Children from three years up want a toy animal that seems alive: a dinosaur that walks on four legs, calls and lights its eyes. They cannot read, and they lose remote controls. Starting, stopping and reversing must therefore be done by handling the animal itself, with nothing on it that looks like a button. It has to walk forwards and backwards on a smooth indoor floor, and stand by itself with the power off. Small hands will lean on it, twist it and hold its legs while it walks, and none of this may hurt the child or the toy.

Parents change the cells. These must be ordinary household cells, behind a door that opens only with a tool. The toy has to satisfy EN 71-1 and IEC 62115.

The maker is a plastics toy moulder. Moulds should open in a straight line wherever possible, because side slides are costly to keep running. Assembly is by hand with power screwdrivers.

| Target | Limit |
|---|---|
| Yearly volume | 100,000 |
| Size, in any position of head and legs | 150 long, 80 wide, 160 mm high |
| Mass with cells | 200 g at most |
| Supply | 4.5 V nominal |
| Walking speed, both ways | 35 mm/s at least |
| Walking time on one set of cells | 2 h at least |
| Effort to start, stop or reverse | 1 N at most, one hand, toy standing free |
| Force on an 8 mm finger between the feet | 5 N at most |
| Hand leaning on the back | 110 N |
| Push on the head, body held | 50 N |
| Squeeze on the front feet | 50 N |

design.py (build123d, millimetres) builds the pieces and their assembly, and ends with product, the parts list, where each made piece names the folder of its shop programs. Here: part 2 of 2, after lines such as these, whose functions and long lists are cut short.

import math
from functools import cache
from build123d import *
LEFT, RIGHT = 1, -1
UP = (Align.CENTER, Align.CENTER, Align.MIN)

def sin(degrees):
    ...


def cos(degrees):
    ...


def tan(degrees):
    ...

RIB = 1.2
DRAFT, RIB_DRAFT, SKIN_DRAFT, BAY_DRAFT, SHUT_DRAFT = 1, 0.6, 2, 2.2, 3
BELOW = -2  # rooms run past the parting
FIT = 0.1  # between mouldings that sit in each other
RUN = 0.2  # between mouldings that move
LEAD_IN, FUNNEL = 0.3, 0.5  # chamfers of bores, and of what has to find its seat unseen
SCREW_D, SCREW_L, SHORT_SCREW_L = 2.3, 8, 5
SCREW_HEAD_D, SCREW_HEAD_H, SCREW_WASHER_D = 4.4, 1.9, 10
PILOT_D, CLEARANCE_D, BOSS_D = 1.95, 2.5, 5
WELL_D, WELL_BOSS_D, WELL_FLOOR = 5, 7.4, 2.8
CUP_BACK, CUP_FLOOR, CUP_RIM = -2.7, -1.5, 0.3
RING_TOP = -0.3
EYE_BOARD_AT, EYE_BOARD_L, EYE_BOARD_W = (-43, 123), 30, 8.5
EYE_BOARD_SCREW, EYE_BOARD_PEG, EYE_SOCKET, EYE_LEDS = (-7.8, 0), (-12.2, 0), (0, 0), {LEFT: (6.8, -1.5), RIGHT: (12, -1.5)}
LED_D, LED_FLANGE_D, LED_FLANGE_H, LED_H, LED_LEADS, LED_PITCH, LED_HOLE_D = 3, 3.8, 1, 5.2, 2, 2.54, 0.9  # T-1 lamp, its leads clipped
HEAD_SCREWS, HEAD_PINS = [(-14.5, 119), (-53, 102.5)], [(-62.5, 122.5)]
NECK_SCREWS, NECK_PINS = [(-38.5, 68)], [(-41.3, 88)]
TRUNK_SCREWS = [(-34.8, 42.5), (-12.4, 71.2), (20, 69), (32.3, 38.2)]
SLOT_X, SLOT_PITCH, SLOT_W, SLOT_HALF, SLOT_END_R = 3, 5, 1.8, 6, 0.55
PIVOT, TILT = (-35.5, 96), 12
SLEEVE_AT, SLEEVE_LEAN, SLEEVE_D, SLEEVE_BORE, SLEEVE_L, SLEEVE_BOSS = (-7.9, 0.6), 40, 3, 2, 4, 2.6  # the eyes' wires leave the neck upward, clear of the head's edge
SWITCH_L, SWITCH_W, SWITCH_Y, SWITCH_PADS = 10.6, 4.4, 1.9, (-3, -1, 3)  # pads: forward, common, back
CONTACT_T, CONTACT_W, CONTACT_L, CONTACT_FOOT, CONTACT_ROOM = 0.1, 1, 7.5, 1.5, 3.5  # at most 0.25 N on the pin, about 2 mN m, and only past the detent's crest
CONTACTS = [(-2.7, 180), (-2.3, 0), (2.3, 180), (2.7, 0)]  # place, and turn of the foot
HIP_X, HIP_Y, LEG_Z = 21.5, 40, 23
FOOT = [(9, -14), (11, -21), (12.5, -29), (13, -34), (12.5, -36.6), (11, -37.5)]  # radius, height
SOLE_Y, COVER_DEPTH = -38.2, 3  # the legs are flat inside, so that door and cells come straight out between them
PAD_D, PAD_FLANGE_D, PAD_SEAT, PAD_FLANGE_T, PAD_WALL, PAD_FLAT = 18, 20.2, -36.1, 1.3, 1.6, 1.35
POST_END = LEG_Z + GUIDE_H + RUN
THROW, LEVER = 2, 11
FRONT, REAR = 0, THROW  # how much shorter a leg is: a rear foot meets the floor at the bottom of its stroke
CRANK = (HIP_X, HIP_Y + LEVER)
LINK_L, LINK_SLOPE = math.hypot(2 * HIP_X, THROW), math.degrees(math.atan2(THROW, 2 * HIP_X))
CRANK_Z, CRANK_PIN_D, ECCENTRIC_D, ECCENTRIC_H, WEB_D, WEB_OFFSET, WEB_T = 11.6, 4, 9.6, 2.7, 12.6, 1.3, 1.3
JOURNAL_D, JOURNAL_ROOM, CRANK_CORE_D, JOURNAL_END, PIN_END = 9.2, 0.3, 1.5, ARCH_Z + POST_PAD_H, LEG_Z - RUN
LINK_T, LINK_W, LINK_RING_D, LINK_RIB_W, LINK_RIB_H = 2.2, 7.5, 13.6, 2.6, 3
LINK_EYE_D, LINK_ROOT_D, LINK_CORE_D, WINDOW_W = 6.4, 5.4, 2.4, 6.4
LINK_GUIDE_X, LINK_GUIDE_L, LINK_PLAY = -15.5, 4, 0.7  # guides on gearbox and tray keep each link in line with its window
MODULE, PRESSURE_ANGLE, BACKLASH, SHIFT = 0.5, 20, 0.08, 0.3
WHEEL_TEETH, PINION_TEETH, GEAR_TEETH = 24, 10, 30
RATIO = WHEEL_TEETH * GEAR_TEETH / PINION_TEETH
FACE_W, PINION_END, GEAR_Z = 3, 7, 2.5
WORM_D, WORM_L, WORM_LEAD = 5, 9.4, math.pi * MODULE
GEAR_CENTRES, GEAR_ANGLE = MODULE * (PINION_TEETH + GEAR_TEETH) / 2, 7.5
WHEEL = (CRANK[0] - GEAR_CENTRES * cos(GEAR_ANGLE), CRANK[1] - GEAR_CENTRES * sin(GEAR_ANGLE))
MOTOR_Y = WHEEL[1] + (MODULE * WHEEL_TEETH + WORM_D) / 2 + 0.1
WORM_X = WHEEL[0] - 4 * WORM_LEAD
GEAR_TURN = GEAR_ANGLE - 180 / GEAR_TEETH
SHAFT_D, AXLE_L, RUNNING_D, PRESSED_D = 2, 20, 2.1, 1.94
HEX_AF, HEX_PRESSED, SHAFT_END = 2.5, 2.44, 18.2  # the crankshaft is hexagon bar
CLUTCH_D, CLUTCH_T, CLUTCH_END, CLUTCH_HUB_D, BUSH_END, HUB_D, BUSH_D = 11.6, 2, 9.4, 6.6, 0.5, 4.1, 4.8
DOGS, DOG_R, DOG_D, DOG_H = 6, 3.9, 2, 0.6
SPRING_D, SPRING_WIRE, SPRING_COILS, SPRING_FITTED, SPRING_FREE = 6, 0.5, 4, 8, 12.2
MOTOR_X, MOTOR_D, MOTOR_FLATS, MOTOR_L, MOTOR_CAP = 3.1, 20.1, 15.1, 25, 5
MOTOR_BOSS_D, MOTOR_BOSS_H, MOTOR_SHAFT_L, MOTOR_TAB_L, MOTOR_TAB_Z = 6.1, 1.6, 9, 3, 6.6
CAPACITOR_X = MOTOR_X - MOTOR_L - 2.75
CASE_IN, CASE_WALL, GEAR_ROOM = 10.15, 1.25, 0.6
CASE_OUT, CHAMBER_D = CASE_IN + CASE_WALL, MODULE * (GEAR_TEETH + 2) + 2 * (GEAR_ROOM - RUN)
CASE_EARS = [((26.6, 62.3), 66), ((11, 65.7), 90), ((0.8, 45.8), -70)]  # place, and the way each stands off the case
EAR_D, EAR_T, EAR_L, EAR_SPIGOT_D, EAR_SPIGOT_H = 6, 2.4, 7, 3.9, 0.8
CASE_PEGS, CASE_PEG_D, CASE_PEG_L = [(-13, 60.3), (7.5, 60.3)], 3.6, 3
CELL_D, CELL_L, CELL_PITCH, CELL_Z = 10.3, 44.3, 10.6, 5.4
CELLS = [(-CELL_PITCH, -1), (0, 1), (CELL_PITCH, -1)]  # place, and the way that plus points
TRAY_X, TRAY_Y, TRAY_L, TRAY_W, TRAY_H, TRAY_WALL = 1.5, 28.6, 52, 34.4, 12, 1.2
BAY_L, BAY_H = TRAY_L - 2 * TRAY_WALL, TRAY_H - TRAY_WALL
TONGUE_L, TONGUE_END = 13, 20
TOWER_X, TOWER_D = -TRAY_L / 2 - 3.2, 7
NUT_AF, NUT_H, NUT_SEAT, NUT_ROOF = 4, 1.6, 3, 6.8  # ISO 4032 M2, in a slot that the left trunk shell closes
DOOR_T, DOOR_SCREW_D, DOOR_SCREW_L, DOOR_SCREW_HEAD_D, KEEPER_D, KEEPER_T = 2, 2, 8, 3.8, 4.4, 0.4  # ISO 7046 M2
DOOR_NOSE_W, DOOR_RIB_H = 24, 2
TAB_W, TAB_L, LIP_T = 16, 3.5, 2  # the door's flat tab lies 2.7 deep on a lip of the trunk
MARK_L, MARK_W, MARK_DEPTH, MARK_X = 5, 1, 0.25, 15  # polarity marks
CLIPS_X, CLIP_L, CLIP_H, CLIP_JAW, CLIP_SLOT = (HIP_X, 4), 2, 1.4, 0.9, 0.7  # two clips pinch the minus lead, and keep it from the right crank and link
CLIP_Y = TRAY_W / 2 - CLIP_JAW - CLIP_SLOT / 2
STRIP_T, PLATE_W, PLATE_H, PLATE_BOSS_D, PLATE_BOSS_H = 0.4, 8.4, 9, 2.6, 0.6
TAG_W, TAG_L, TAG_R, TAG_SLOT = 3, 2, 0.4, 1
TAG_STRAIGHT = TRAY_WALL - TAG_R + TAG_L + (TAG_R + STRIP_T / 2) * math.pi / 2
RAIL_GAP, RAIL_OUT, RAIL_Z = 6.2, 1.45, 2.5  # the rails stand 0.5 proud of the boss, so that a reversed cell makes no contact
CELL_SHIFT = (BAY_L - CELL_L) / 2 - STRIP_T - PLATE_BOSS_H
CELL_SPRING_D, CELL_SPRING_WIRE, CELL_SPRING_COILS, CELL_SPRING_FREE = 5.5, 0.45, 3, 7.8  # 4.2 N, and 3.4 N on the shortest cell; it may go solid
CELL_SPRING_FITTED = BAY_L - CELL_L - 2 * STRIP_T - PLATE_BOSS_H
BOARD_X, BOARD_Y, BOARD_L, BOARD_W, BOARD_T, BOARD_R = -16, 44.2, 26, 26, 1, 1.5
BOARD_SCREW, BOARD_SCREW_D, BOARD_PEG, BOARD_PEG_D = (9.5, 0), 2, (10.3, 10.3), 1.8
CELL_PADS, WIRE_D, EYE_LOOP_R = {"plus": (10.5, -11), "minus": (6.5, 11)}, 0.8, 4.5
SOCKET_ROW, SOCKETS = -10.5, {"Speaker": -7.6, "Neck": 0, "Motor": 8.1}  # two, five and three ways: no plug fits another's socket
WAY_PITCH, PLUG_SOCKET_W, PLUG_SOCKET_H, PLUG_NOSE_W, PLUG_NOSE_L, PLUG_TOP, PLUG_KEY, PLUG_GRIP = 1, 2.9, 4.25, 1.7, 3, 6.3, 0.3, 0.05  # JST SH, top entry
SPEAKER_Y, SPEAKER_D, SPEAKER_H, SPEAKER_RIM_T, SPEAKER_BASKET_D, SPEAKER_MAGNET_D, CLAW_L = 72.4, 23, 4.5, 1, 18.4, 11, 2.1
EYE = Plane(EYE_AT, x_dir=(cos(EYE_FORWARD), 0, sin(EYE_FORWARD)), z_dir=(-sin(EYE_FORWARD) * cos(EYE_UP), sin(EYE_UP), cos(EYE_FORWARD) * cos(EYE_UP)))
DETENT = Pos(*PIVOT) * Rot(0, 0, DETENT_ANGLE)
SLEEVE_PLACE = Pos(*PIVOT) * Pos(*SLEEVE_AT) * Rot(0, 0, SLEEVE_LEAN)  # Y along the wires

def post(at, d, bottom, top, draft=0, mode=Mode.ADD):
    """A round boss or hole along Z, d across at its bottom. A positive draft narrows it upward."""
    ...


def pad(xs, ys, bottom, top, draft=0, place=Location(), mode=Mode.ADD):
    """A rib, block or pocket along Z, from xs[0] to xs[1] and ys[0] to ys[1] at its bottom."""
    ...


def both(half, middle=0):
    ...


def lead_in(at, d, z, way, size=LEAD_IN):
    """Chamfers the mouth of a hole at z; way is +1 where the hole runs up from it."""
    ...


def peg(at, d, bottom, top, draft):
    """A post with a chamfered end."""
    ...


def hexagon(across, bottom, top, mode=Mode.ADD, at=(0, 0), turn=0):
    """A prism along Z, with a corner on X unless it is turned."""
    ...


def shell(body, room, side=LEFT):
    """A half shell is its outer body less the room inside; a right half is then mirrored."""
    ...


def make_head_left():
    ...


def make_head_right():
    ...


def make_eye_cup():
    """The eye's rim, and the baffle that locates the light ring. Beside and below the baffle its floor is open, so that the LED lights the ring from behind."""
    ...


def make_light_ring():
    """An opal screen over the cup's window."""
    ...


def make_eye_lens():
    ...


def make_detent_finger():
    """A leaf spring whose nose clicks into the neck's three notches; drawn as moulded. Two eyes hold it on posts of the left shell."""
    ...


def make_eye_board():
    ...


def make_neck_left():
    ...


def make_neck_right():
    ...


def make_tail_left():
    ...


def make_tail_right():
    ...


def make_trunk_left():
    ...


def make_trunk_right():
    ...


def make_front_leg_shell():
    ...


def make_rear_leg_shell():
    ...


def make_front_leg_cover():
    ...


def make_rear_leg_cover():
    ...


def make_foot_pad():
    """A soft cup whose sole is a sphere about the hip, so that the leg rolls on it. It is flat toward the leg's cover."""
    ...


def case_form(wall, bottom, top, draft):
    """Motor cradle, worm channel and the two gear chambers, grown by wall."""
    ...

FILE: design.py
def gearbox_body(side):
    with BuildPart() as body:
        case_form(CASE_WALL, 0, CASE_OUT, RIB_DRAFT)
        for at, way in CASE_EARS:
            with BuildSketch():
                with Locations(Pos(*at) * Rot(0, 0, way) * Pos(-EAR_D / 4, 0)):
                    SlotCenterToCenter(EAR_D / 2, EAR_D if side == RIGHT else BOSS_D)
            extrude(amount=EAR_L if side == LEFT else EAR_T, taper=DRAFT)
            if side == LEFT:
                post(at, EAR_SPIGOT_D, -EAR_SPIGOT_H, 0)
        for at in CASE_PEGS:
            peg(at, CASE_PEG_D, CASE_OUT, CASE_OUT + CASE_PEG_L, SHUT_DRAFT)
        above = CRANK[1] + LINK_W / 2 + LINK_PLAY
        pad(both(LINK_GUIDE_L / 2, LINK_GUIDE_X), (above, above + RIB), CASE_OUT, CRANK_Z + RUN + LINK_T, DRAFT)
    return body.part


def gearbox_room(side):
    with BuildPart() as room:
        case_form(0, 0, CASE_IN, RIB_DRAFT)
        with Locations(Pos(MOTOR_X, MOTOR_Y) * Rot(0, 90, 0)):
            Cylinder(MOTOR_BOSS_D / 2 + FIT, 2 * CASE_WALL, align=UP)
        post(CRANK, BUSH_D + FIT + 2 * CASE_WALL, CLUTCH_END + RUN, CASE_IN, mode=Mode.SUBTRACT)  # bearing of the clutch disc or the collar
        post(CRANK, BUSH_D + FIT, 0, CASE_OUT + 0.5)
        post(CRANK, BUSH_D + FIT + 2 * LEAD_IN, CLUTCH_END + RUN, CASE_IN, 45)
        post(WHEEL, HUB_D, (PINION_END if side == LEFT else FACE_W / 2) + RUN, CASE_IN, -DRAFT, Mode.SUBTRACT)  # axle seat
        post(WHEEL, SHAFT_D + FIT / 2, 0, CASE_IN)
        for at, _ in CASE_EARS:
            if side == LEFT:
                post(at, PILOT_D, BELOW, EAR_L + 0.5, RIB_DRAFT)
            else:
                post(at, EAR_SPIGOT_D + FIT, 0, EAR_SPIGOT_H + FIT)
                post(at, CLEARANCE_D, 0, EAR_T + 0.5)
    return room.part


def make_gearbox_left():
    return shell(gearbox_body(LEFT), gearbox_room(LEFT))


def make_gearbox_right():
    return shell(gearbox_body(RIGHT), gearbox_room(RIGHT), RIGHT)


def teeth(count, bottom, top, shift=0):
    """An involute spur gear with one tooth on +X."""
    pitch = MODULE * count / 2
    base, root, tip = pitch * cos(PRESSURE_ANGLE), pitch - MODULE * (1.25 - shift), pitch + MODULE * min(1 + shift, 1.2)
    involute = lambda r: math.sqrt(r * r / base**2 - 1) - math.acos(base / r)
    half = lambda r: math.degrees((MODULE * (math.pi / 2 + 2 * shift * tan(PRESSURE_ANGLE)) - BACKLASH) / (2 * pitch) + involute(pitch) - involute(max(r, base)))
    at = lambda r, angle: (r * cos(angle), r * sin(angle))
    flank = (root, (root + tip) / 2, tip)
    with BuildSketch(Plane.XY.offset(bottom)) as gear:
        with BuildLine():
            for k in range(count):
                middle, following = 360 * k / count, 360 * (k + 1) / count
                for way in (-1, 1):
                    ThreePointArc([at(r, middle + way * half(r)) for r in flank])
                Line(at(tip, middle - half(tip)), at(tip, middle + half(tip)))
                Line(at(root, middle + half(root)), at(root, following - half(root)))
        make_face()
    extrude(gear.sketch, top - bottom, dir=(0, 0, 1))


def bore(d, bottom, top):
    post((0, 0), d, bottom, top, mode=Mode.SUBTRACT)
    lead_in((0, 0), d, bottom, 1)
    lead_in((0, 0), d, top, -1)


def hexagon_bore(bottom, top):
    """Slides on the crankshaft, and turns with it."""
    hexagon(HEX_AF + FIT, bottom, top, Mode.SUBTRACT)
    lead_in((0, 0), HEX_AF + FIT, bottom, 1)
    lead_in((0, 0), HEX_AF + FIT, top, -1)


def dogs(z, room=0, mode=Mode.ADD, turn=0):
    with Locations((0, 0, z)), PolarLocations(DOG_R, DOGS, turn):
        Cone(DOG_D / 2 + room, DOG_D / 2 - DOG_H, DOG_H + room, align=UP, mode=mode)


def make_worm():
    """Single start, right hand."""
    root, tip = WORM_D / 2 - 1.25 * MODULE, WORM_D / 2 + MODULE
    half = lambda r: WORM_LEAD / 4 + BACKLASH / 2 + (r - WORM_D / 2) * tan(PRESSURE_ANGLE)
    with BuildSketch(Plane.XZ) as groove:
        Polygon(*[(r, way * half(r)) for r, way in ((root, -1), (tip + FIT, -1), (tip + FIT, 1), (root, 1))], align=None)
    turn = Solid.sweep(groove.sketch.face(), Edge.make_helix(WORM_LEAD, WORM_LEAD, WORM_D / 2), is_frenet=True)
    with BuildPart() as worm:
        Cylinder(tip, WORM_L, rotation=(0, 0, 100), align=UP)
        for k in range(-1, math.ceil(WORM_L / WORM_LEAD) + 1):
            with Locations((0, 0, (k - 0.5) * WORM_LEAD)):
                add(turn, mode=Mode.SUBTRACT)
        bore(PRESSED_D, 0, WORM_L)
    return worm.part


def make_compound_gear():
    with BuildPart() as gear:
        teeth(WHEEL_TEETH, -FACE_W / 2, FACE_W / 2)
        teeth(PINION_TEETH, FACE_W / 2, PINION_END, SHIFT)
        bore(RUNNING_D, -FACE_W / 2, PINION_END)
    return gear.part


def make_output_gear():
    """Loose on the clutch disc's bush; its dogs drive the disc."""
    with BuildPart() as gear:
        teeth(GEAR_TEETH, 0, FACE_W, -SHIFT)
        dogs(FACE_W, turn=-GEAR_TURN)
        bore(BUSH_D + FIT, 0, FACE_W)
    return gear.part


def make_clutch_disc():
    """Z = 0 is the face on the gear. One bush carries the gear; the other runs in the gearbox and butts on the left crank."""
    inner, hub, end = (z - GEAR_Z - FACE_W for z in (BUSH_END, CLUTCH_END, CRANK_Z))
    with BuildPart() as disc:
        post((0, 0), CLUTCH_D, 0, CLUTCH_T, DRAFT)
        post((0, 0), CLUTCH_HUB_D, CLUTCH_T, hub, DRAFT)
        post((0, 0), BUSH_D, hub, end)
        post((0, 0), BUSH_D - FIT, inner, 0, -RIB_DRAFT)
        dogs(0, FIT / 4, Mode.SUBTRACT)
        hexagon_bore(inner, end)
    return disc.part


def make_spring_collar():
    """Z = 0 is the spring's seat; the nose guides the spring and stops the clutch disc. Its bush runs in the gearbox and butts on the right crank."""
    nose, hub, end = (SPRING_FITTED - GEAR_Z + z for z in (BUSH_END - RUN, -CLUTCH_END, -CRANK_Z))
    with BuildPart() as collar:
        post((0, 0), BUSH_D, 0, nose, RIB_DRAFT)
        post((0, 0), CLUTCH_HUB_D, hub, 0, -DRAFT)
        post((0, 0), BUSH_D, end, hub)
        hexagon_bore(end, nose)
    return collar.part


def coil(d, wire, length):
    with BuildPart() as spring:
        post((0, 0), d, 0, length)
        post((0, 0), d - 2 * wire, 0, length, mode=Mode.SUBTRACT)
    return spring.part


def make_clutch_spring():
    return coil(SPRING_D, SPRING_WIRE, SPRING_FITTED)


def make_crankshaft():
    """Its flats set the cranks 180 degrees apart. The cranks bottom on its ends, and so fix the end float and the spring's length."""
    with BuildPart() as shaft:
        hexagon(HEX_AF, -SHAFT_END, SHAFT_END)
    return shaft.part


def make_crank():
    """The pin carries the rear leg; the eccentric, opposite it, works the side link. The journal turns free in the trunk's window until a hand leans on the toy."""
    web, journal, pin = ECCENTRIC_H + WEB_T, JOURNAL_END - CRANK_Z, PIN_END - CRANK_Z
    with BuildPart() as crank:
        post((-THROW, 0), ECCENTRIC_D, 0, ECCENTRIC_H)
        post((-WEB_OFFSET, 0), WEB_D, ECCENTRIC_H, web, DRAFT)
        post((0, 0), JOURNAL_D, web, journal, RIB_DRAFT)
        post((THROW, 0), CRANK_PIN_D, journal, pin, RIB_DRAFT)
        chamfer(crank.edges().group_by(Axis.Z)[-1], LEAD_IN)
        with BuildSketch():  # a pocket evens out the eccentric's walls
            with Locations((-THROW - 2, 0)):
                SlotOverall(5.2, 2.4, rotation=90)
        extrude(amount=ECCENTRIC_H - FIT, taper=DRAFT, mode=Mode.SUBTRACT)
        post((THROW, 0), CRANK_CORE_D, journal, pin, -RIB_DRAFT, Mode.SUBTRACT)
        hexagon(HEX_PRESSED, 0, SHAFT_END - CRANK_Z, Mode.SUBTRACT, turn=30)
        lead_in((0, 0), HEX_PRESSED, 0, 1, FUNNEL)
    return crank.part


def make_side_link():
    """A channel in section; its pin is stepped, and cored from behind."""
    eye, back, rib_start = (LINK_L, 0), CRANK_Z + RUN, WEB_D / 2 + THROW - WEB_OFFSET + 0.4
    with BuildPart() as link:
        with BuildSketch():
            Circle(LINK_RING_D / 2)
            with Locations((LINK_L / 2, 0)):
                Rectangle(LINK_L, LINK_W)
            fillet([v for v in vertices() if v.X < LINK_L / 2 and abs(abs(v.Y) - LINK_W / 2) < 0.01], 3)
            Circle((ECCENTRIC_D + RUN) / 2, mode=Mode.SUBTRACT)
        extrude(amount=LINK_T)
        for y in both((LINK_W - LINK_RIB_W) / 2):
            pad((rib_start, LINK_L), both(LINK_RIB_W / 2, y), LINK_T, LINK_T + LINK_RIB_H, DRAFT)
        post(eye, LINK_EYE_D, 0, LINK_T + LINK_RIB_H, DRAFT)
        post(eye, LINK_ROOT_D, LINK_T + LINK_RIB_H, JOURNAL_END - back, DRAFT)
        post(eye, CRANK_PIN_D, JOURNAL_END - back, PIN_END - back, RIB_DRAFT)
        chamfer(link.edges().group_by(Axis.Z)[-1], LEAD_IN)
        post(eye, LINK_CORE_D, 0, JOURNAL_END - back - RIB, RIB_DRAFT, Mode.SUBTRACT)
    return link.part


# ---------------------------------------------------------------- battery tray, door, contacts and board
def nut_slot(length):
    """The nut's room in the tower, open to the left."""
    with BuildPart() as slot:
        hexagon(NUT_AF + FIT, NUT_SEAT, NUT_SEAT + NUT_H + RUN, at=(TOWER_X, 0), turn=30)
        pad(both((NUT_AF + FIT) / 2, TOWER_X), (-length, 0), NUT_SEAT, NUT_SEAT + NUT_H + RUN)
    return slot.part


def make_battery_tray():
    board = BOARD_Y - TRAY_Y
    screw, pin = ((BOARD_X - TRAY_X + x, y) for x, y in (BOARD_SCREW, BOARD_PEG))
    with BuildPart() as tray:
        with BuildSketch(Plane.XY.offset(BAY_H)) as plan:
            RectangleRounded(TRAY_L, TRAY_W, TRAY_WALL)
        extrude(amount=TRAY_WALL)
        extrude(plan.sketch, BAY_H, dir=(0, 0, -1), taper=RIB_DRAFT)
        pad(both(TONGUE_L / 2), both(TONGUE_END), BAY_H, TRAY_H)
        with BuildSketch(Plane.XY.offset(BAY_H)) as tower:
            with Locations((TOWER_X + TOWER_D / 4, 0)):
                SlotCenterToCenter(TOWER_D / 2, TOWER_D)
        extrude(amount=TRAY_WALL)
        extrude(tower.sketch, BAY_H, dir=(0, 0, -1), taper=RIB_DRAFT)
        grown = BAY_H * tan(RIB_DRAFT)
        pad(both(BAY_L / 2 + grown), both(TRAY_W / 2 - TRAY_WALL + grown), 0, BAY_H, RIB_DRAFT, mode=Mode.SUBTRACT)
        for y in both(CELL_PITCH / 2):
            pad(both(CELL_L / 2 - 3), both(0.5, y), BAY_H - 2.4, BAY_H, -DRAFT)  # ribs between the cells
        for way in (-1, 1):  # each end has a terminal contact and a bridge, each between two rails
            side, clear = TRAY_W / 2 - TRAY_WALL / 2, RAIL_GAP / 2
            for low, high in ((-side, -CELL_PITCH - clear), (clear, CELL_PITCH - clear), (CELL_PITCH + clear, side)):
                pad((way * (BAY_L / 2 - RAIL_OUT), way * (BAY_L + TRAY_WALL) / 2), (way * low, way * high), RAIL_Z, BAY_H, -RIB_DRAFT)
            for y, width in ((CELL_PITCH, PLATE_W), (-CELL_PITCH / 2, PLATE_W + CELL_PITCH)):
                pad((way * (BAY_L / 2 - STRIP_T - FIT / 2 - grown), way * (BAY_L / 2 + grown)), both(width / 2 + FIT + grown, way * y), 0, BAY_H, RIB_DRAFT, mode=Mode.SUBTRACT)
                pad((way * (BAY_L / 2 - TAG_SLOT), way * BAY_L / 2), both((TAG_W + RUN) / 2, way * y), BAY_H, TRAY_H, mode=Mode.SUBTRACT)
        for y, way in CELLS:  # plus and minus, sunk in the ceiling
            for x, long, wide in ((way * MARK_X, MARK_L, MARK_W), (way * MARK_X, MARK_W, MARK_L), (-way * MARK_X, MARK_W, MARK_L)):
                pad(both(long / 2, x), both(wide / 2, y), BAY_H, BAY_H + MARK_DEPTH, mode=Mode.SUBTRACT)
        for d, bottom, top, draft in ((KEEPER_D + 0.5, 0, KEEPER_T + RUN, 0), (DOOR_SCREW_D + RUN, 0, NUT_ROOF, 0), (TOWER_D - 2 * TRAY_WALL, NUT_ROOF, TRAY_H, -RIB_DRAFT)):
            post((TOWER_X, 0), d, bottom, top, draft, Mode.SUBTRACT)
        add(nut_slot(TOWER_D), mode=Mode.SUBTRACT)
        post(screw, BOSS_D + RUN, TRAY_H, board, DRAFT)
        post(screw, 0.75 * BOARD_SCREW_D, BAY_H, board, -RIB_DRAFT, Mode.SUBTRACT)
        pad(both(0.55, -(BAY_L + TRAY_WALL) / 2), both(BOARD_W / 2 - 1), TRAY_H, board, RIB_DRAFT)  # under the board's sockets
        post(pin, BOARD_PEG_D + RIB, TRAY_H, board, DRAFT)
        peg(pin, BOARD_PEG_D, board, board + BOARD_T + 0.8, SHUT_DRAFT)
        for y in both(CRANK_Z + RUN + LINK_T + LINK_RIB_H / 2):  # guides under the side links
            pad(both(LINK_GUIDE_L / 2, LINK_GUIDE_X - LINK_GUIDE_L - TRAY_X), both(RIB / 2 + FIT, y), TRAY_H, CRANK[1] - LINK_W / 2 - LINK_PLAY - TRAY_Y, DRAFT)
        for x in CLIPS_X:  # jaws of the minus lead's clips
            for y in both((CLIP_SLOT + CLIP_JAW) / 2, CLIP_Y):
                pad(both(CLIP_L / 2, x - TRAY_X), both(CLIP_JAW / 2, y), TRAY_H, TRAY_H + CLIP_H, RIB_DRAFT)
    return tray.part


def make_battery_door():
    """Z = 0 is the face that lies on the tray's rim. Its tab slides onto the trunk's lip, and the screw holds its nose."""
    end = TRAY_L / 2 - FIT
    with BuildPart() as door:
        with BuildSketch():
            RectangleRounded(2 * end, TRAY_W - 2 * FIT, TRAY_WALL)
            with Locations(Pos(-end, 0) * Rot(0, 0, 90)):
                Trapezoid(DOOR_NOSE_W, -end - TOWER_X + TOWER_D / 2, 38, align=(Align.CENTER, Align.MIN))
            with Locations((end, 0)):
                RectangleRounded(2 * TAB_L, TAB_W, TRAY_WALL)
        extrude(amount=-DOOR_T)
        chamfer(door.faces().sort_by(Axis.Z)[0].edges(), FUNNEL)
        for y in both(TRAY_W / 2 - TRAY_WALL - RIB / 2):  # ribs that stiffen it, and centre it in the bay
            pad(both(CELL_L / 2 - 3), both(RIB / 2, y), 0, DOOR_RIB_H, SHUT_DRAFT)
        post((TOWER_X, 0), DOOR_SCREW_D + RUN, -DOOR_T, 0, mode=Mode.SUBTRACT)
        post((TOWER_X, 0), DOOR_SCREW_HEAD_D + 2 * RUN, -DOOR_T, (DOOR_SCREW_HEAD_D - DOOR_SCREW_D) / 2 + RUN - DOOR_T, 45, Mode.SUBTRACT)
    return door.part


def contact(poles, tag_bent=True):
    """Y runs down the end wall from the tray's ceiling, Z into the bay. The tag is bent down flat on top of the tray."""
    with BuildLine(Plane.YZ) as tag_line:
        run = Line((0, STRIP_T / 2), (TAG_R - TRAY_WALL if tag_bent else -TAG_STRAIGHT, STRIP_T / 2))
        if tag_bent:
            run = JernArc(run @ 1, run % 1, TAG_R + STRIP_T / 2, -90)
            PolarLine(run @ 1, TAG_L, direction=run % 1)
    with BuildPart() as plate:
        pad(both(max(poles) + PLATE_W / 2), (0, PLATE_H), 0, STRIP_T)
        for x in poles:
            post((x, BAY_H - CELL_Z), PLATE_BOSS_D + 2 * PLATE_BOSS_H, STRIP_T, STRIP_T + PLATE_BOSS_H, 45)
            post((x, BAY_H - CELL_Z), PLATE_BOSS_D + 2 * PLATE_BOSS_H, 0, PLATE_BOSS_H, 45, Mode.SUBTRACT)
        with BuildSketch(Plane.XZ):
            Rectangle(TAG_W, STRIP_T, align=(Align.CENTER, Align.MIN))
        sweep(path=tag_line.wire())
    return plate.part


def make_terminal_contact():
    return contact((0,))


def make_bridge_contact():
    return contact(both(CELL_PITCH / 2))


def make_cell_spring():
    return coil(CELL_SPRING_D, CELL_SPRING_WIRE, CELL_SPRING_FITTED)


def make_switch_board():
    """Its copper joins the two inner leaves; the wires are soldered to pads underneath."""
    with BuildPart() as board:
        pad(both(SWITCH_L / 2), both(SWITCH_W / 2), 0, BOARD_T)
    return board.part


def make_contact_leaf():
    """Stands on a soldered foot; drawn unbent."""
    with BuildPart() as leaf:
        pad((0, CONTACT_FOOT), both(CONTACT_W / 2), 0, CONTACT_T)
        pad((0, CONTACT_T), both(CONTACT_W / 2), 0, CONTACT_L)
    return leaf.part


def make_main_board():
    with BuildPart() as board:
        with BuildSketch():
            RectangleRounded(BOARD_L, BOARD_W, BOARD_R)
        extrude(amount=BOARD_T)
        post(BOARD_SCREW, BOARD_SCREW_D + RUN, 0, BOARD_T, mode=Mode.SUBTRACT)
        post(BOARD_PEG, BOARD_PEG_D + RUN, 0, BOARD_T, mode=Mode.SUBTRACT)
    return board.part


# ---------------------------------------------------------------- bought parts
def make_motor():
    with BuildPart() as motor:
        for smaller, top, length in ((0, 0, MOTOR_L - MOTOR_CAP), (1, MOTOR_CAP - MOTOR_L, MOTOR_CAP)):  # can and end cap
            with BuildSketch(Plane.XY.offset(top)):
                Circle((MOTOR_D - smaller) / 2)
                Rectangle(MOTOR_D, MOTOR_FLATS - smaller, mode=Mode.INTERSECT)
            extrude(amount=-length)
        fillet(motor.faces().sort_by(Axis.Z)[-1].edges(), 0.9)
        post((0, 0), MOTOR_BOSS_D, -MOTOR_L - MOTOR_TAB_L / 2, MOTOR_BOSS_H)
        post((0, 0), SHAFT_D + 0.04, -MOTOR_BOSS_H - 1, MOTOR_BOSS_H, mode=Mode.SUBTRACT)
        for x in both(MOTOR_TAB_Z):
            pad(both(0.2, x), both(1), -MOTOR_L - MOTOR_TAB_L, -MOTOR_L)
    return motor.part


def make_motor_shaft():
    with BuildPart() as shaft:
        post((0, 0), SHAFT_D, -MOTOR_BOSS_H - 0.9, MOTOR_SHAFT_L)
        chamfer(shaft.edges().group_by(Axis.Z)[-1], 0.2)
    return shaft.part


def make_motor_capacitor():
    with BuildPart() as capacitor:
        Cylinder(1.15, 4)
        fillet(capacitor.edges().filter_by(GeomType.CIRCLE), 0.6)
        Cylinder(0.25, 2 * (MOTOR_TAB_Z - 0.2))
    return capacitor.part


def make_axle():
    with BuildPart() as axle:
        Cylinder(SHAFT_D / 2, AXLE_L, align=UP)
        chamfer(axle.edges().filter_by(GeomType.CIRCLE), 0.2)
    return axle.part


def make_wire_sleeve():
    with BuildPart() as sleeve:
        Cylinder(SLEEVE_D / 2, SLEEVE_L)
        Cylinder(SLEEVE_BORE / 2, SLEEVE_L, mode=Mode.SUBTRACT)
    return sleeve.part


def make_speaker():
    r, basket, magnet = SPEAKER_D / 2, SPEAKER_BASKET_D / 2, SPEAKER_MAGNET_D / 2
    with BuildPart() as speaker:
        with BuildSketch(Plane.XZ):
            Polygon((0, -SPEAKER_H), (magnet, -SPEAKER_H), (magnet, -2.8), (basket - 1, -2.8), (basket, -SPEAKER_RIM_T), (r, -SPEAKER_RIM_T), (r, 0), (r - 1.6, 0), (r - 1.6, -0.4), (basket - 0.8, -0.4), (4, -1.6), (0, -0.8), align=None)
        revolve(axis=Axis.Z)
    return speaker.part


def make_led():
    with BuildPart() as led:
        post((0, 0), LED_D, 0, LED_H - LED_D / 2)
        with Locations((0, 0, LED_H - LED_D / 2)):
            Sphere(LED_D / 2)
        post((0, 0), LED_FLANGE_D, 0, LED_FLANGE_H)
        for x in both(LED_PITCH / 2):
            pad(both(0.25, x), both(0.25), -LED_LEADS, 0)
    return led.part


def plug_nose(ways, grip=0):
    """What enters the socket; a rib on one face lets it in one way only."""
    with BuildPart() as nose:
        pad(both(PLUG_NOSE_W / 2), both(((ways + 1) * WAY_PITCH + grip) / 2), PLUG_SOCKET_H - PLUG_NOSE_L, PLUG_SOCKET_H)
        pad((0, PLUG_NOSE_W / 2 + PLUG_KEY), both(PLUG_KEY), PLUG_SOCKET_H - PLUG_NOSE_L, PLUG_SOCKET_H)
    return nose.part


def socket(ways):
    with BuildPart() as housing:
        pad(both(PLUG_SOCKET_W / 2), both((ways + 2) * WAY_PITCH / 2), 0, PLUG_SOCKET_H)
        add(plug_nose(ways), mode=Mode.SUBTRACT)
    return housing.part


def plug(ways):
    with BuildPart() as housing:
        add(plug_nose(ways, PLUG_GRIP))
        pad(both(PLUG_SOCKET_W / 2), both((ways + 1.6) * WAY_PITCH / 2), PLUG_SOCKET_H, PLUG_TOP)
    return housing.part


def make_two_way_socket():
    return socket(2)


def make_two_way_plug():
    return plug(2)


def make_three_way_socket():
    return socket(3)


def make_three_way_plug():
    return plug(3)


def make_five_way_socket():
    return socket(5)


def make_five_way_plug():
    return plug(5)


def make_cell():
    with BuildPart() as cell:
        post((0, 0), CELL_D, 0, CELL_L - 1.2)
        chamfer(cell.edges().filter_by(GeomType.CIRCLE), 0.4)
        post((0, 0), 3.7, 0, CELL_L)
    return cell.part


def tapping_screw(length, d=SCREW_D, washer=False):
    head_d, head_h, point = SCREW_HEAD_D * d / SCREW_D, SCREW_HEAD_H * d / SCREW_D, 0.8 * d
    with BuildPart() as screw:
        post((0, 0), head_d, 0, head_h)
        fillet(screw.edges().group_by(Axis.Z)[-1], 0.7)
        if washer:
            post((0, 0), SCREW_WASHER_D, 0, 0.8)
        post((0, 0), d, point - length, 0)
        with Locations((0, 0, -length)):
            Cone(0.25, d / 2, point, align=UP)
        for xs, ys in ((both(1), both(0.25)), (both(0.25), both(1))):
            pad(xs, ys, head_h - 1, head_h, mode=Mode.SUBTRACT)
    return screw.part


def make_screw():
    return tapping_screw(SCREW_L)


def make_board_screw():
    return tapping_screw(SHORT_SCREW_L, BOARD_SCREW_D)


def make_leg_screw():
    return tapping_screw(SCREW_L, washer=True)


def make_door_screw():
    with BuildPart() as screw:
        post((0, 0), DOOR_SCREW_D, -DOOR_SCREW_L, 0)
        post((0, 0), DOOR_SCREW_D, (DOOR_SCREW_D - DOOR_SCREW_HEAD_D) / 2, 0, -45)
        for xs, ys in ((both(0.9), both(0.25)), (both(0.25), both(0.9))):
            pad(xs, ys, -0.8, 0, mode=Mode.SUBTRACT)
    return screw.part


def make_door_nut():
    with BuildPart() as nut:
        hexagon(NUT_AF, 0, NUT_H)
        post((0, 0), DOOR_SCREW_D, 0, NUT_H, mode=Mode.SUBTRACT)
    return nut.part


def make_screw_keeper():
    with BuildPart() as keeper:
        post((0, 0), KEEPER_D, 0, KEEPER_T)
        post((0, 0), DOOR_SCREW_D, 0, KEEPER_T, mode=Mode.SUBTRACT)
    return keeper.part


if __name__ == "__main__":
    SIDE = Rot(90, 0, 0)  # from side view to the product: nose toward -x, left flank toward -y
    TRAY = Pos(TRAY_X, 0, TRAY_Y)

    def spot(x, y, z=0):
        return [x, -z, y]

    def facing(side, at, z=0, turn=0):
        """A piece whose Z points out of that flank, z from the middle."""
        return SIDE * Pos(*at, side * z) * Rot(0, 0, turn) * Rot(0 if side == LEFT else 180, 0, 0)

    def eye(side, height=0):
        flip = lambda v: Vector(v.X, v.Y, side * v.Z)
        return SIDE * Plane(flip(EYE.origin), x_dir=flip(EYE.x_dir) * side, z_dir=flip(EYE.z_dir)).location * Pos(0, 0, height)

    def leg(end, side, inner=False):
        """The left rear leg is at the top of its stroke, the right one at the bottom."""
        return SIDE * Pos(HIP_X if end == REAR else -HIP_X, HIP_Y + side * end, side * LEG_Z) * Rot(0, 0 if (side == LEFT) != inner else 180, 0)

    def on_wall(way, y):
        return TRAY * Plane((way * BAY_L / 2, y, BAY_H), x_dir=(0, way, 0), z_dir=(-way, 0, 0)).location

    LEGS = [(FRONT, LEFT), (FRONT, RIGHT), (REAR, LEFT), (REAR, RIGHT)]
    MOTOR = SIDE * Plane((MOTOR_X, MOTOR_Y, 0), x_dir=(0, 0, -1), z_dir=(1, 0, 0)).location
    SWITCH = Pos(*spot(PIVOT[0], PIVOT[1] + SWITCH_Y))
    SLEEVE = SIDE * SLEEVE_PLACE * Rot(-90, 0, 0)
    ON_SHAFT = SIDE * Pos(*CRANK)
    EYE_BOARD = facing(RIGHT, EYE_BOARD_AT, -BOARD_T / 2)
    PLUGS = {name: Pos(BOARD_X + SOCKET_ROW, y, BOARD_Y + BOARD_T) for name, y in SOCKETS.items()}
    PLUGS["Eyes"] = EYE_BOARD * Pos(*EYE_SOCKET, BOARD_T)
    eye_cup, light_ring, eye_lens, led, crank, side_link = make_eye_cup(), make_light_ring(), make_eye_lens(), make_led(), make_crank(), make_side_link()

    front_shell, rear_shell, front_cover, rear_cover, foot_pad = make_front_leg_shell(), make_rear_leg_shell(), make_front_leg_cover(), make_rear_leg_cover(), make_foot_pad()
    terminal, bridge, cell, screw, leg_screw = make_terminal_contact(), make_bridge_contact(), make_cell(), make_screw(), make_leg_screw()
    cell_spring, two_way_socket, two_way_plug, contact_leaf = make_cell_spring(), make_two_way_socket(), make_two_way_plug(), make_contact_leaf()

    assembly = Compound(children=[
        SIDE * make_trunk_left(),  # Trunk left-1
        SIDE * make_trunk_right(),  # Trunk right-1
        SIDE * make_neck_left(),  # Neck left-1
        SIDE * make_neck_right(),  # Neck right-1
        SIDE * make_tail_left(),  # Tail left-1
        SIDE * make_tail_right(),  # Tail right-1
        SIDE * make_head_left(),  # Head left-1
        SIDE * make_head_right(),  # Head right-1
        *[eye(side) * eye_cup for side in (LEFT, RIGHT)],  # Eye cup
        *[eye(side, CUP_FLOOR) * light_ring for side in (LEFT, RIGHT)],  # Light ring
        *[eye(side, RING_TOP) * eye_lens for side in (LEFT, RIGHT)],  # Eye lens
        EYE_BOARD * make_eye_board(),  # Eye board-1
        EYE_BOARD * Pos(*EYE_BOARD_SCREW, BOARD_T) * screw,  # Eye board screw-1
        EYE_BOARD * Pos(*EYE_LEDS[LEFT]) * Rot(180, 0, 0) * led,  # LED-1
        EYE_BOARD * Pos(*EYE_LEDS[RIGHT], BOARD_T) * led,  # LED-2
        SIDE * DETENT * Pos(0, 0, FIT) * make_detent_finger(),  # Detent finger-1
        SLEEVE * make_wire_sleeve(),  # Wire sleeve-1
        SWITCH * make_switch_board(),  # Switch board-1
        *[SWITCH * Pos(x, 0, BOARD_T) * Rot(0, 0, turn) * contact_leaf for x, turn in CONTACTS],  # Contact leaf
        *[leg(FRONT, side) * front_shell for side in (LEFT, RIGHT)],  # Front leg shell
        *[leg(REAR, side) * rear_shell for side in (LEFT, RIGHT)],  # Rear leg shell
        *[leg(FRONT, side, inner=True) * front_cover for side in (LEFT, RIGHT)],  # Front leg cover
        *[leg(REAR, side, inner=True) * rear_cover for side in (LEFT, RIGHT)],  # Rear leg cover
        *[leg(end, side) * Pos(0, PAD_SEAT + end) * Rot(-90, 0, 0) * foot_pad for end, side in LEGS],  # Foot pad
        *[facing(side, (x, HIP_Y), POST_END) * leg_screw for x in both(HIP_X) for side in (LEFT, RIGHT)],  # Leg screw
        SIDE * make_gearbox_left(),  # Gearbox left-1
        SIDE * make_gearbox_right(),  # Gearbox right-1
        MOTOR * make_motor(),  # Motor-1
        MOTOR * make_motor_shaft(),  # Motor shaft-1
        SIDE * Pos(CAPACITOR_X, MOTOR_Y) * make_motor_capacitor(),  # Motor capacitor-1
        SIDE * Plane((WORM_X, MOTOR_Y, 0), x_dir=(0, -1, 0), z_dir=(1, 0, 0)).location * make_worm(),  # Worm-1
        SIDE * Pos(*WHEEL, -AXLE_L / 2) * make_axle(),  # Axle-1
        SIDE * Pos(*WHEEL) * Rot(0, 0, GEAR_ANGLE) * make_compound_gear(),  # Compound gear-1
        ON_SHAFT * make_crankshaft(),  # Crankshaft-1
        ON_SHAFT * Pos(0, 0, GEAR_Z) * Rot(0, 0, GEAR_TURN) * make_output_gear(),  # Output gear-1
        ON_SHAFT * Pos(0, 0, GEAR_Z + FACE_W) * make_clutch_disc(),  # Clutch disc-1
        ON_SHAFT * Pos(0, 0, GEAR_Z - SPRING_FITTED) * make_clutch_spring(),  # Clutch spring-1
        ON_SHAFT * Pos(0, 0, GEAR_Z - SPRING_FITTED) * make_spring_collar(),  # Spring collar-1
        *[facing(side, CRANK, CRANK_Z, 90 * side) * crank for side in (LEFT, RIGHT)],  # Crank
        *[facing(side, (CRANK[0], CRANK[1] - side * THROW), CRANK_Z + RUN, 180 - side * LINK_SLOPE) * side_link for side in (LEFT, RIGHT)],  # Side link
        TRAY * make_battery_tray(),  # Battery tray-1
        TRAY * make_battery_door(),  # Battery door-1
        TRAY * Pos(TOWER_X, 0, NUT_SEAT) * Rot(0, 0, 30) * make_door_nut(),  # Door nut-1
        TRAY * Pos(TOWER_X, 0, 0) * make_screw_keeper(),  # Screw keeper-1
        TRAY * Pos(TOWER_X, 0, RUN - DOOR_T) * Rot(180, 0, 0) * make_door_screw(),  # Door screw-1
        *[on_wall(way, way * CELL_PITCH) * terminal for way in (-1, 1)],  # Terminal contact
        *[on_wall(way, -way * CELL_PITCH / 2) * bridge for way in (-1, 1)],  # Bridge contact
        *[on_wall(-way, y) * Pos(0, BAY_H - CELL_Z, STRIP_T) * cell_spring for y, way in CELLS],  # Cell spring
        *[TRAY * Pos(0, y, CELL_Z) * Rot(0, 90 * way, 0) * Pos(0, 0, CELL_SHIFT - CELL_L / 2) * cell for y, way in CELLS],  # Cell
        Pos(BOARD_X, 0, BOARD_Y) * make_main_board(),  # Main board-1
        Pos(BOARD_X + BOARD_SCREW[0], BOARD_SCREW[1], BOARD_Y + BOARD_T) * make_board_screw(),  # Board screw-1
        *[PLUGS[name] * two_way_socket for name in ("Speaker", "Eyes")],  # Two-way socket
        *[PLUGS[name] * two_way_plug for name in ("Speaker", "Eyes")],  # Two-way plug
        PLUGS["Motor"] * make_three_way_socket(),  # Three-way socket-1
        PLUGS["Motor"] * make_three_way_plug(),  # Three-way plug-1
        PLUGS["Neck"] * make_five_way_socket(),  # Five-way socket-1
        PLUGS["Neck"] * make_five_way_plug(),  # Five-way plug-1
        Pos(SLOT_X, 0, SPEAKER_Y) * make_speaker(),  # Speaker-1
        *[facing(RIGHT, at, EAR_T) * screw for at, _ in CASE_EARS],  # Gearbox screw
        *[facing(RIGHT, at, WELL_FLOOR) * screw for at in TRUNK_SCREWS + NECK_SCREWS + HEAD_SCREWS],  # Shell screw
    ])

    def numbered(name, first, last):
        return [f"{name}-{k}" for k in range(first, last + 1)]

    def hinge(name, on, at, axis=(0, 1, 0), **more):
        return {"name": name, "type": "hinge", "on": on, "moves": name, "at": spot(*at), "axis": list(axis), **more}

    def put(*copies, way=(0, 1, 0), travel=40):
        return {"put": list(copies), "from": list(way), "travel": travel}

    def group(name, first, *steps):
        return {"group": name, "steps": [{"put": [first]}, *steps]}

    def point(place, *at):
        return list((place * Pos(*at)).position)

    def wire(colour, on_frame, on_head=()):
        return {"d": WIRE_D, "finish": f"{colour} plastic", "through": [["frame", list(p)] for p in on_frame] + [["head", list(p)] for p in on_head]}

    def up_to_pad(name, x, y):
        """A cell lead runs along the tray, and turns up into its pad from the side (x, y)."""
        return [(BOARD_X + CELL_PADS[name][0] + x * off, CELL_PADS[name][1] + y * off, z) for off, z in ((4, TAG_Z - 0.15), (1.4, TAG_Z + 0.8), (0, BOARD_Y))]

    def through_clips():
        """The minus lead is drawn snug into the rear clip; its spare length lies ahead of the front one."""
        return [(end, CLIP_Y, TAG_Z - 0.25) for x in CLIPS_X for end in reversed(both(CLIP_L / 2, x))]

    def from_plug(name, k):
        """A wire leaves its plug straight, k pitches from the middle."""
        return [point(PLUGS[name], 0, k * WAY_PITCH, PLUG_TOP + rise) for rise in (0, 1.2)]

    def up_the_neck(k):
        """From the board through the neck's spigot, behind its screw."""
        return [*from_plug("Neck", k), *[(x, k * WAY_PITCH, z) for x, z in ((-28, 56.6), (-31.3, 60.5), (-32.8, 68), (-34.2, 77), (-35.5, 85))]]

    def to_speaker(k):
        """Up the left flank, above the link and the gearbox's socket."""
        return [*from_plug("Speaker", k), (-25.6, -9.3 + k, 57), (-22.5, -11.2 + k, 61), (-18, -12.6 + k, 64), (-12, -13 + k, 65.6), (-5, -12.2 + k, 67.4), (SLOT_X - 2 - 3 * k, -8, SPEAKER_Y - 2.9)]

    def into_eye_plug(k):
        """From below, in a loop that gives as the head tilts."""
        r = EYE_LOOP_R - k * WAY_PITCH
        return [point(PLUGS["Eyes"], -turn / 90, EYE_LOOP_R - r * cos(turn), PLUG_TOP + r * sin(turn)) for turn in (105, 70, 35, 0)]

    def eye_group(k, side):
        out = point(Rot(*eye(side).orientation), 0, 0, 1)
        return group(f"eye {k}", f"Eye cup-{k}", put(f"Light ring-{k}", way=out), put(f"Eye lens-{k}", way=out))

    def plug_in(copy):
        return {"put": [copy], "path": [[0, 0, PLUG_NOSE_L + RUN], [0, 40, 0]]}

    GREEN, ABS, ACETAL = "#3a9a2a plastic", "ABS", "acetal (POM)"
    MOULDED = {
        **{name: (ABS, GREEN) for name in ("Trunk left", "Trunk right", "Neck left", "Neck right", "Tail left", "Tail right", "Head left", "Head right",
                                           "Front leg shell", "Rear leg shell", "Front leg cover", "Rear leg cover", "Battery tray", "Battery door")},
        **{name: (ABS, "black plastic") for name in ("Gearbox left", "Gearbox right", "Eye cup")},
        **{name: (ACETAL, "white plastic") for name in ("Worm", "Output gear", "Clutch disc", "Spring collar", "Detent finger")},
        "Crank": (ACETAL, GREEN), "Side link": (ACETAL, GREEN), "Compound gear": ("PA6", "white plastic"),
        "Light ring": ("PC", "white plastic"),  # opal, so that it glows
        "Eye lens": ("PC", "clear"), "Foot pad": ("TPE", "#2c7a22 rubber")}
    MADE = {**MOULDED, "Crankshaft": ("steel C45", "steel"), "Clutch spring": ("spring steel", "steel"), "Main board": ("FR4", "green plastic"), "Eye board": ("FR4", "green plastic"),
            "Switch board": ("FR4", "green plastic"), "Contact leaf": ("spring steel", "nickel"),
            "Terminal contact": ("steel DC01", "nickel"), "Bridge contact": ("steel DC01", "nickel"), "Cell spring": ("spring steel", "nickel")}
    pieces = {name: {"folder": name.lower().replace(" ", "_"), "material": material, "finish": finish} for name, (material, finish) in MADE.items()}
    for name in ("Detent finger", "Contact leaf"):
        pieces[name]["flexible"] = True
    for name in ("Terminal contact", "Bridge contact"):
        pieces[name]["set"] = True
    for name, ways in (("Two", 2), ("Three", 3), ("Five", 5)):
        pieces[f"{name}-way socket"] = {"bought": f"connector header JST BM0{ways}B-SRSS-TB, 1 mm pitch, 1 A", "material": "PA6", "finish": "white plastic", "grams": 0.1}
        pieces[f"{name}-way plug"] = {"bought": f"connector plug JST SHR-0{ways}V-S with crimp contacts, 1 A", "material": "PBT", "finish": "white plastic", "grams": 0.05}
    MOTOR_NAME = "small brushed DC motor 130, 6 V, 12500 rpm, 1 A stall, knurled shaft"
    OUT = {LEFT: (0, -1, 0), RIGHT: (0, 1, 0)}
    SIDES = [(1, LEFT, "left"), (2, RIGHT, "right")]
    UPWARD, DOWNWARD = (0, 0, 1), (0, 0, -1)
    TAG_X, TAG_Z = BAY_L / 2 - STRIP_T - TAG_R - TAG_L / 2, TRAY_Y + TRAY_H + STRIP_T + WIRE_D / 2
    SPRUNG = [("Bridge contact-2", -1), ("Bridge contact-1", 1), ("Terminal contact-2", -1)]  # the plate of each cell spring, and the way it faces
    CONNECTORS = [("Two-way", 1, "Main"), ("Two-way", 2, "Eye"), ("Three-way", 1, "Main"), ("Five-way", 1, "Main")]

    product = {
        "name": "Interactive walking toy dinosaur",
        "yearly": 100000,
        "pieces": {
            **pieces,
            "Motor": {"bought": MOTOR_NAME, "material": "steel", "finish": "zinc steel", "grams": 16.6},
            "Motor shaft": {"bought": MOTOR_NAME, "material": "steel", "finish": "steel", "grams": 0.3},
            "Motor capacitor": {"bought": "axial ceramic capacitor 100 nF 50 V", "material": "ceramic", "finish": "yellow plastic", "grams": 0.1},
            "Wire sleeve": {"bought": "silicone sleeve 2 x 3, cut to 4", "material": "silicone", "finish": "black rubber", "grams": 0.02},
            "Speaker": {"bought": "speaker 23 mm, 8 ohm, 0.5 W", "material": "steel", "finish": "zinc steel", "grams": 3},
            "LED": {"bought": "LED 3 mm, yellow, diffused, 100 degrees, 2 V 20 mA", "material": "epoxy", "finish": "clear", "grams": 0.1},
            "Cell": {"bought": "CELL AAA", "grams": 11.5},  # alkaline
            "Axle": {"bought": "ISO2338 2x20"},
            "Shell screw": {"bought": "TAPPING 2.3x8"},
            "Gearbox screw": {"bought": "TAPPING 2.3x8"},
            "Eye board screw": {"bought": "TAPPING 2.3x8"},
            "Board screw": {"bought": "TAPPING 2x5"},
            "Leg screw": {"bought": "washer-head tapping screw 2.3x8, washer 10", "material": "steel", "finish": "zinc steel", "grams": 0.8,
                          "threads": [{"male": True, "d": SCREW_D, "pitch": -0.8, "from": [0, 0, 0], "to": [0, 0, -SCREW_L]}]},
            "Door screw": {"bought": "cross-recessed countersunk screw ISO 7046 M2x8", "material": "steel", "finish": "zinc steel", "grams": 0.2,
                           "threads": [{"male": True, "d": DOOR_SCREW_D, "pitch": 0.4, "from": [0, 0, (DOOR_SCREW_D - DOOR_SCREW_HEAD_D) / 2], "to": [0, 0, -DOOR_SCREW_L]}]},
            "Door nut": {"bought": "ISO4032 M2"},
            "Screw keeper": {"bought": "retaining washer for M2, 4.4 x 0.4", "material": "PA6", "finish": "white plastic", "grams": 0.01},
        },
        "bodies": {
            "frame": ["Trunk left-1"],
            "head": ["Head left-1", "Head right-1", "Detent finger-1", *numbered("Shell screw", 6, 7), *[f"{name}-{k}" for name in ("Eye cup", "Light ring", "Eye lens", "LED") for k in (1, 2)],
                     "Eye board-1", "Eye board screw-1", "Two-way socket-2", "Two-way plug-2"],
            "motor": ["Motor shaft-1", "Worm-1"],
            "worm wheel": ["Compound gear-1"],
            # The output gear turns with the shaft only until a held leg makes its dogs ride over the clutch disc
            "crank": ["Crankshaft-1", "Output gear-1", "Clutch disc-1", "Clutch spring-1", "Spring collar-1", "Crank-1", "Crank-2"],
            **{f"{name} link": [f"Side link-{k}"] for k, _, name in SIDES},
            **{f"{name} front leg": [f"Front leg shell-{k}", f"Front leg cover-{k}", f"Foot pad-{k}"] for k, _, name in SIDES},
            **{f"{name} rear leg": [f"Rear leg shell-{k}", f"Rear leg cover-{k}", f"Foot pad-{k + 2}"] for k, _, name in SIDES},
        },
        "joins": [
            *[[f"{name}-{k}", f"{seat}-{k}", "glue"] for name, seat in (("Light ring", "Eye cup"), ("Eye lens", "Light ring")) for k in (1, 2)],
            *[[f"Eye cup-{k}", f"Head {name}-1", "glue"] for k, _, name in SIDES],
            *[[f"{end} leg shell-{k}", f"{end} leg cover-{k}", "glue"] for end in ("Front", "Rear") for k in (1, 2)],
            ["Tail left-1", "Tail right-1", "glue"],
            ["Worm-1", "Motor shaft-1", "press"],
            *[[f"Crank-{k}", "Crankshaft-1", "press"] for k in (1, 2)],
            *[[f"LED-{k}", "Eye board-1", "solder"] for k in (1, 2)],
            *[[name, "Switch board-1", "solder"] for name in numbered("Contact leaf", 1, 4)],
            *[[f"{name} socket-{k}", f"{board} board-1", "solder"] for name, k, board in CONNECTORS],
            *[[f"{name} plug-{k}", f"{name} socket-{k}", "press"] for name, k, _ in CONNECTORS],
            *[[f"Cell spring-{k}", plate, "solder"] for k, (plate, _) in enumerate(SPRUNG, 1)],
            *[[f"{name} contact-{k}", "Battery tray-1", "stake"] for name in ("Terminal", "Bridge") for k in (1, 2)],
            ["Motor capacitor-1", "Motor-1", "solder"],
            ["Wire sleeve-1", "Neck left-1", "clamp"],
        ],
        "joints": [
            hinge("crank", "frame", CRANK),  # a positive turn walks forward
            hinge("worm wheel", "frame", WHEEL),
            hinge("motor", "frame", (MOTOR_X, MOTOR_Y), (1, 0, 0)),
            *[hinge(f"{name} rear leg", "crank", (CRANK[0], CRANK[1] + side * THROW, side * (LEG_Z - COVER_DEPTH / 2))) for _, side, name in SIDES],
            *[hinge(f"{name} link", "crank", (CRANK[0], CRANK[1] - side * THROW, side * (CRANK_Z + ECCENTRIC_H / 2))) for _, side, name in SIDES],
            *[hinge(f"{name} front leg", "frame", (-HIP_X, HIP_Y, side * (LEG_Z - COVER_DEPTH / 2))) for _, side, name in SIDES],
            hinge("head", "frame", PIVOT, (0, -1, 0), range=[-TILT, TILT], holds_by=["Detent finger-1", "Neck left-1"]),  # a positive tilt is forward
        ],
        "stops": [{"joint": "head", "at": way * TILT, "between": ["Head left-1", "Neck left-1"]} for way in (-1, 1)],
        "loops": [
            *[{"between": [f"{name} rear leg", "frame"], "type": "slot", "at": spot(HIP_X, HIP_Y, side * (LEG_Z - COVER_DEPTH / 2)), "axis": [0, 1, 0], "along": [0, 0, 1]} for _, side, name in SIDES],
            *[{"between": [f"{name} link", f"{name} front leg"], "at": spot(-HIP_X, CRANK[1], side * (LEG_Z - COVER_DEPTH / 2)), "axis": [0, 1, 0]} for _, side, name in SIDES],
        ],
        "couples": [
            {"follows": "worm wheel", "drive": "motor", "ratio": -1 / WHEEL_TEETH, "between": ["Compound gear-1", "Worm-1"]},
            {"follows": "crank", "drive": "worm wheel", "ratio": -PINION_TEETH / GEAR_TEETH, "between": ["Output gear-1", "Compound gear-1"]},
        ],
        "drives": [{"joint": "motor", "by": ["Motor-1", "Motor shaft-1"], "rated": 0.0007, "peak": 0.0017, "speed": 42000}],  # on 4.5 V; at the cranks 97 rpm and 20 mN m
        "balances": True,  # it walks; it also stands without power
        # Supply: three AAA cells, 4.5 V, through a 500 mA resettable fuse and a 4 A MOSFET; about 0.25 A walking, 0.35 A when the clutch slips, 0.8 A at a start with the call.
        # Head switch (neck plug: forward, common, back): either end position pulls the MOSFET's gate down, with under 1 mA; the middle cuts all power, and is the stop.
        # The forward contact also pulls the controller's direction input down from a 10k pull-up.
        # Motor: H-bridge DRV8837, 1.8 A (motor plug, 1 A). Speaker: a voice chip that holds 40 s of sound (speaker plug).
        # Eyes: a controller pin (neck plug, eye plug), and a resistor for each LED on the eye board: 8 mA each on new cells, 4 mA at 1.2 V a cell.
        # The controller's program and the recorded call are not written here
        "cables": [
            wire("red", [(TRAY_X - TAG_X, -CELL_PITCH, TAG_Z), (-15, -10.8, TAG_Z), *up_to_pad("plus", -1, 0)]),
            wire("black", [(TRAY_X + TAG_X + TAG_L / 2, CELL_PITCH, TAG_Z), (25.5, 12.8, TAG_Z), (24.5, 15, TAG_Z - 0.2), *through_clips(), (-1, 15.7, TAG_Z - 0.25), *up_to_pad("minus", 0.7, 0.7)]),
            wire("red", [from_plug("Motor", -1)[0], (-26.3, 6.5, 54.2), (-25.8, 4, 55.9), (-25.4, 0, 56.1), (-25.3, -4, 56.1), (CAPACITOR_X - 0.2, -MOTOR_TAB_Z, MOTOR_Y - 1)]),
            wire("blue", [*from_plug("Motor", 1), (-25.8, 8.4, 55.7), (CAPACITOR_X + 0.3, MOTOR_TAB_Z + 0.2, MOTOR_Y - 0.7)]),
            *[wire("white", to_speaker(k)) for k in (-0.5, 0.5)],
            *[wire(colour, [*up_the_neck(k), (PIVOT[0] + x * 0.7, k * 0.7 - 0.4, 90.5), *[(PIVOT[0] + x, 0, PIVOT[1] + SWITCH_Y - below) for below in (3.2, 0)]])
              for colour, k, x in zip(("yellow", "black", "blue"), (-2, -1, 0), SWITCH_PADS)],
            *[wire(colour, [*up_the_neck(k), (-37.4, k, 90), *[point(SLEEVE, 0, (k - 1.5) * (WIRE_D + FIT), step * SLEEVE_L / 2) for step in (-1, 0, 1)]],
                   [(-47.6, k - 0.5, 106), (-46.3 - k / 2, k + 4, 112), *into_eye_plug(1.5 - k)])
              for colour, k in (("orange", 1), ("black", 2))],
        ],
        # Gears and pins are greased. Each lead is soldered to its motor, speaker, switch or contact on the bench, and laid in with it
        "order": [
            group("crankshaft", "Crankshaft-1", put("Clutch disc-1", way=OUT[LEFT]), put("Output gear-1"), put("Clutch spring-1"), put("Spring collar-1")),
            {"group": "motor", "steps": [{"put": ["Motor-1", "Motor shaft-1"]}, put("Worm-1", way=(1, 0, 0)), put("Motor capacitor-1", way=(-1, 0, 0))]},
            *[group(f"{name} crank", f"Crank-{k}", put(f"Side link-{k}", way=OUT[-side])) for k, side, name in SIDES],
            group("gearbox", "Gearbox left-1", put("Axle-1"), put("@crankshaft"), put("Compound gear-1"), put("@motor"), put("Gearbox right-1"), put(*numbered("Gearbox screw", 1, 3)),
                  *[put(f"@{name} crank", way=OUT[side]) for _, side, name in SIDES]),
            group("main board", "Main board-1", put(*[f"{name} socket-{k}" for name, k, board in CONNECTORS if board == "Main"], way=UPWARD)),
            group("eye board", "Eye board-1", put("Two-way socket-2", "LED-2"), put("LED-1", way=OUT[LEFT])),
            *[group(f"contact {k}", plate, put(f"Cell spring-{k}", way=(way, 0, 0))) for k, (plate, way) in enumerate(SPRUNG, 1)],
            group("tray", "Battery tray-1", *[put(name, way=DOWNWARD) for name in ("Terminal contact-1", "@contact 1", "@contact 2", "@contact 3")],
                  put("Door nut-1", way=OUT[LEFT]), put("@main board", way=UPWARD), put("Board screw-1", way=UPWARD)),
            group("switch", "Switch board-1", put(*numbered("Contact leaf", 1, 4), way=UPWARD)),
            group("neck", "Neck left-1", put("@switch"), put("Wire sleeve-1"), put("Neck right-1"), put("Shell screw-5")),
            group("tail", "Tail left-1", put("Tail right-1")),
            *[eye_group(k, side) for k, side, _ in SIDES],
            group("left face", "Head left-1", put("@eye 1"), put("Detent finger-1"), put("@eye board"), put("Eye board screw-1")),
            group("right face", "Head right-1", put("@eye 2", way=OUT[LEFT])),
            *[group(f"{name} {end.lower()} foot", f"{end} leg shell-{k}", put(f"Foot pad-{k + first}", way=OUT[-side])) for end, first in (("Front", 0), ("Rear", 2)) for k, side, name in SIDES],
            {"put": ["Trunk left-1"]},
            put("Speaker-1"), put("@gearbox", travel=60), put("@tray", travel=60), *[plug_in(f"{name}-way plug-1") for name in ("Two", "Five", "Three")],
            put("@neck"), put("@tail"), put("Trunk right-1"), put(*numbered("Shell screw", 1, 4)),
            put("@left face", way=OUT[LEFT]), put("Two-way plug-2"), put("@right face"), put(*numbered("Shell screw", 6, 7)),  # in the middle position, so that the pin enters between the contacts
            *[put(*copies, way=OUT[side]) for k, side, name in SIDES for copies in ((f"Front leg cover-{k}", f"Rear leg cover-{k}"), (f"Leg screw-{k}", f"Leg screw-{k + 2}"),
                                                                                    (f"@{name} front foot",), (f"@{name} rear foot",))],
            *[put(name, way=DOWNWARD, travel=45) for name in numbered("Cell", 1, 3)],
            put("Screw keeper-1", way=DOWNWARD),  # pushed onto the screw behind the door, so that the screw stays with it
            {"put": ["Battery door-1"], "path": [[RUN - TAB_L, 0, 0], [0, 0, -TRAY_Y]]},
            put("Door screw-1", way=DOWNWARD),
        ],
        "show": [
            {"move": {"head": TILT}, "seconds": 0.5},
            {"light": True, "move": {"motor": 4 * 360 * RATIO}, "seconds": 2.5, "steady": True},
            {"light": False, "move": {"head": 0}, "seconds": 0.4},
            {"move": {"head": -TILT}, "seconds": 0.4},
            {"light": True, "move": {"motor": 0}, "seconds": 2.5, "steady": True},
            {"light": False, "move": {"head": 0}, "seconds": 0.4},
        ],
        "spec": {"size": [130, 70, 140], "grams": 175, "volts": 4.5,
                 "loads": [{"joint": "head", "newtons": 50},  # one hand holds the trunk, and the other pushes the head against its stop
                           {"on": "Front leg shell-1", "newtons": 50, "way": list(OUT[RIGHT]), "at": spot(-HIP_X, HIP_Y + FOOT[3][1], LEG_Z + FOOT[3][0])},  # a hand squeezes the front feet
                           {"on": "Trunk left-1", "newtons": 110, "way": list(DOWNWARD), "at": spot(SLOT_X - 2 * SLOT_PITCH, 77, 3)}]},  # a child leaning on the back
    }
